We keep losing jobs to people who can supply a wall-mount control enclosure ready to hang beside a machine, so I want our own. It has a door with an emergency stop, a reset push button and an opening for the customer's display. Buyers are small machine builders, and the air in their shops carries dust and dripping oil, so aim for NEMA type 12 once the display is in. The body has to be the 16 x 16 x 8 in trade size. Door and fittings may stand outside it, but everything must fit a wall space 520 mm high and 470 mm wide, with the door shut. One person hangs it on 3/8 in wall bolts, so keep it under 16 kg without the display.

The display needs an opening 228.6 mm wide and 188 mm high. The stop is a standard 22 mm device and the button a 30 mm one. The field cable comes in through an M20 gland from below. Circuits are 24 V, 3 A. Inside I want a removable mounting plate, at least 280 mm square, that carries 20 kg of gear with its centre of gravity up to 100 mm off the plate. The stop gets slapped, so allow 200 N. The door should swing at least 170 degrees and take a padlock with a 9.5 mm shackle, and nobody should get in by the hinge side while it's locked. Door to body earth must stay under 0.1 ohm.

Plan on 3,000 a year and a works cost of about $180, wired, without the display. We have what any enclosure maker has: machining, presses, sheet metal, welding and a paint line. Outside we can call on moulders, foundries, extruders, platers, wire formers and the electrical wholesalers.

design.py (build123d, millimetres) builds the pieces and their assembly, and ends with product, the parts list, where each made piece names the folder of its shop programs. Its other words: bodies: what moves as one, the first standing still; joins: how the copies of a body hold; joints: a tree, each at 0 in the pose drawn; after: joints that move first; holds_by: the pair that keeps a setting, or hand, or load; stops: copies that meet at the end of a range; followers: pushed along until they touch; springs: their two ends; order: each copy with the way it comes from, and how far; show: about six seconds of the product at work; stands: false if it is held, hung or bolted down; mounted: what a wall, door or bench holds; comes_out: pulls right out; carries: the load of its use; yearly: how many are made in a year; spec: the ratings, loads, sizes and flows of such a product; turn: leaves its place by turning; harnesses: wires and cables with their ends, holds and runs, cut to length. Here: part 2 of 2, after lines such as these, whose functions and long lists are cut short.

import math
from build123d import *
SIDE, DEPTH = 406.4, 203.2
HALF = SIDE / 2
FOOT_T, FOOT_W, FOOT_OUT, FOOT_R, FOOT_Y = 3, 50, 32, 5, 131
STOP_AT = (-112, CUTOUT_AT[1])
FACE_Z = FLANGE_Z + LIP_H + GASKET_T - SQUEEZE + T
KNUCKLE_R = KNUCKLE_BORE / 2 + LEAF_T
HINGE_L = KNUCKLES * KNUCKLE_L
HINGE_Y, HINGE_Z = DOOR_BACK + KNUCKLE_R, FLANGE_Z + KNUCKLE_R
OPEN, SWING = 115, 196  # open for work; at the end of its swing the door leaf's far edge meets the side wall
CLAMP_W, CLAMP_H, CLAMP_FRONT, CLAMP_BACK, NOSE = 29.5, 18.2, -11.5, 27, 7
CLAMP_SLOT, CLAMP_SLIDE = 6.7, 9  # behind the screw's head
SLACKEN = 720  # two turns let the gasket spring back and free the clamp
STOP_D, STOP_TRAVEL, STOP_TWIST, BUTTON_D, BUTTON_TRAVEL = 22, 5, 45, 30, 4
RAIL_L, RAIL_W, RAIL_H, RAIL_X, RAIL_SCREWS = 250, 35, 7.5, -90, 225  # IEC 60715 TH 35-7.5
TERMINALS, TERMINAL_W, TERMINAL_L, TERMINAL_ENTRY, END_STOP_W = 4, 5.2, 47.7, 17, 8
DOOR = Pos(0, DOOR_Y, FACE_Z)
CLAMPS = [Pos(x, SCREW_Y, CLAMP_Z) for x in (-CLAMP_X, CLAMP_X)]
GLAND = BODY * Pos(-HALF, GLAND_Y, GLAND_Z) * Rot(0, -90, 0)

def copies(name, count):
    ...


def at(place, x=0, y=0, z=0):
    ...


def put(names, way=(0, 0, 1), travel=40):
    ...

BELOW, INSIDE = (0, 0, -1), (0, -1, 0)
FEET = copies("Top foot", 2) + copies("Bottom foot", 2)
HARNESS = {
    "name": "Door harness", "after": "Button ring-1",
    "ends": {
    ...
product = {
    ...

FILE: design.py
    "order": [
        {"put": ["Wrapper-1"]},
        put("Top wall-1", (1, 0, 0)),
        put("Bottom wall-1", (-1, 0, 0)),
        put([*copies("Bracket", 2), "Staple-1"]),
        put("Body leaf-1", (0, 1, 0)),  # each leaf is welded in a jig, on a rod through its knuckles
        put(["Earth stud-1", "Earth stud-3", "Clip stud-1"], INSIDE),
        put(FEET, BELOW),
        put(copies("Collar stud", 4), travel=FACE_Z),  # the last weld; seams and crest are dressed, threads and earth seats masked, and the body is coated
        put(["Seat washer-1", "Seat washer-3", "Seat washer-4"], INSIDE),
        *[put(name, (-1, 0, 0)) for name in ("Gland seal-1", "Gland-1", "Gland plug-1")],
        put("Gland nut-1", (1, 0, 0)),
        {"group": "panel", "steps": [
            {"put": ["Subpanel-1"]}, put(["Rail-1", "Tie mount-3"]), put(copies("Rail screw", 2)),
            *[put(name, (0, 1, 0), RAIL_L / 2) for name in ["End stop-1", *copies("Terminal", TERMINALS), "Earth terminal-1", "End stop-2"]]]},
        put("@panel", travel=FACE_Z),
        put(copies("Panel nut", 4), travel=FACE_Z),
        {"group": "door", "steps": [
            {"put": ["Door-1"]}, put("Hasp-1", (0, -1, 0)), put("Door leaf-1", (0, 1, 0)), put(["Earth stud-2", "Clip stud-2"], BELOW),  # then it is powder coated
            put(["Seat washer-2", "Seat washer-5"], BELOW),
            put(copies("Side gasket", 2), BELOW), put(copies("End gasket", 2), BELOW), put(copies("Tie mount", 2), BELOW),
            put(["Legend disc-1", "Legend plate-1"]), put("Stop seal-1"), put("Button seal-1", BELOW),
            put(["Stop body-1", "Stop head-1", "Stop lens-1"]), put("Stop nut-1", BELOW), put("Stop contacts-1", BELOW),
            put(["Button barrel-1", "Button cap-1", "Button contacts-1"], BELOW), put("Button ring-1"),
            put(["Cable clip-2", "Clip liner-2"], BELOW), put(["Earth nut-2", "Clip nut-2"], BELOW)]},
        # the wired door lies on a stand beside the hinge while its harness is landed in the box
        put(["Cable clip-1", "Clip liner-1"], INSIDE), put(["Earth nut-1", "Earth nut-3", "Clip nut-1"], INSIDE),
        put("@door", travel=80),
        put("Hinge pin-1", (1, 0, 0), HINGE_L + 40),  # greased; it goes in while the door is held open
        *[put(copies(name, 2)) for name in ("Clamp spring", "Clamp washer", "Clamp", "Clamp screw")],
    ],
    "show": [
        {"move": {"stop.slide": STOP_TRAVEL}, "seconds": 0.3}, {"move": {"stop.turn": STOP_TWIST}, "seconds": 0.4},
        {"move": {"stop.slide": 0, "stop.turn": 0}, "seconds": 0.2},
        {"move": {"button": BUTTON_TRAVEL}, "seconds": 0.3}, {"move": {"button": 0}, "seconds": 0.3},
        {"move": {"screw 1": SLACKEN, "screw 2": SLACKEN}, "seconds": 0.7},
        {"move": {"clamp 1": CLAMP_SLIDE, "clamp 2": CLAMP_SLIDE}, "seconds": 0.4},
        {"move": {"door": OPEN}, "seconds": 1.8}, {"move": {"door": 0}, "seconds": 1.3},
        {"move": {"clamp 1": 0, "clamp 2": 0}, "seconds": 0.3}, {"move": {"screw 1": 0, "screw 2": 0}, "seconds": 0.5},
    ],
    "harnesses": [HARNESS],
    "spec": {
        "size": [SIDE + 2 * FOOT_OUT, HALF + HINGE_Y + KNUCKLE_R, None], "grams": 14000, "volts": 24, "amps": 3, "ka": 1, "watts_lost": 2,
        "loads": [{"on": "Stop body-1", "newtons": 200, "way": BELOW},  # a slap on the stop
                  {"on": "Clamp-1", "newtons": 125, "way": [0, 0, 1], "at": at(CLAMPS[0], 0, CLAMP_BACK - NOSE / 2)}],  # a quarter of the gasket's force
        "mates": [["Rail-1", "DIN rail"], ["Terminal-1", "DIN foot"], ["Stop body-1", "22 mm device"],
                  ["Door-1", "22 mm hole", at(DOOR, *STOP_AT), [0, 0, 1]], ["Bottom wall-1", "gland hole M20", at(GLAND), [-1, 0, 0]]],
    },
    "carries": [{"on": ["Subpanel-1"], "newtons": 200, "way": [-1, 0, 0]}],
    "stands": False,
    "mounted": FEET,
}
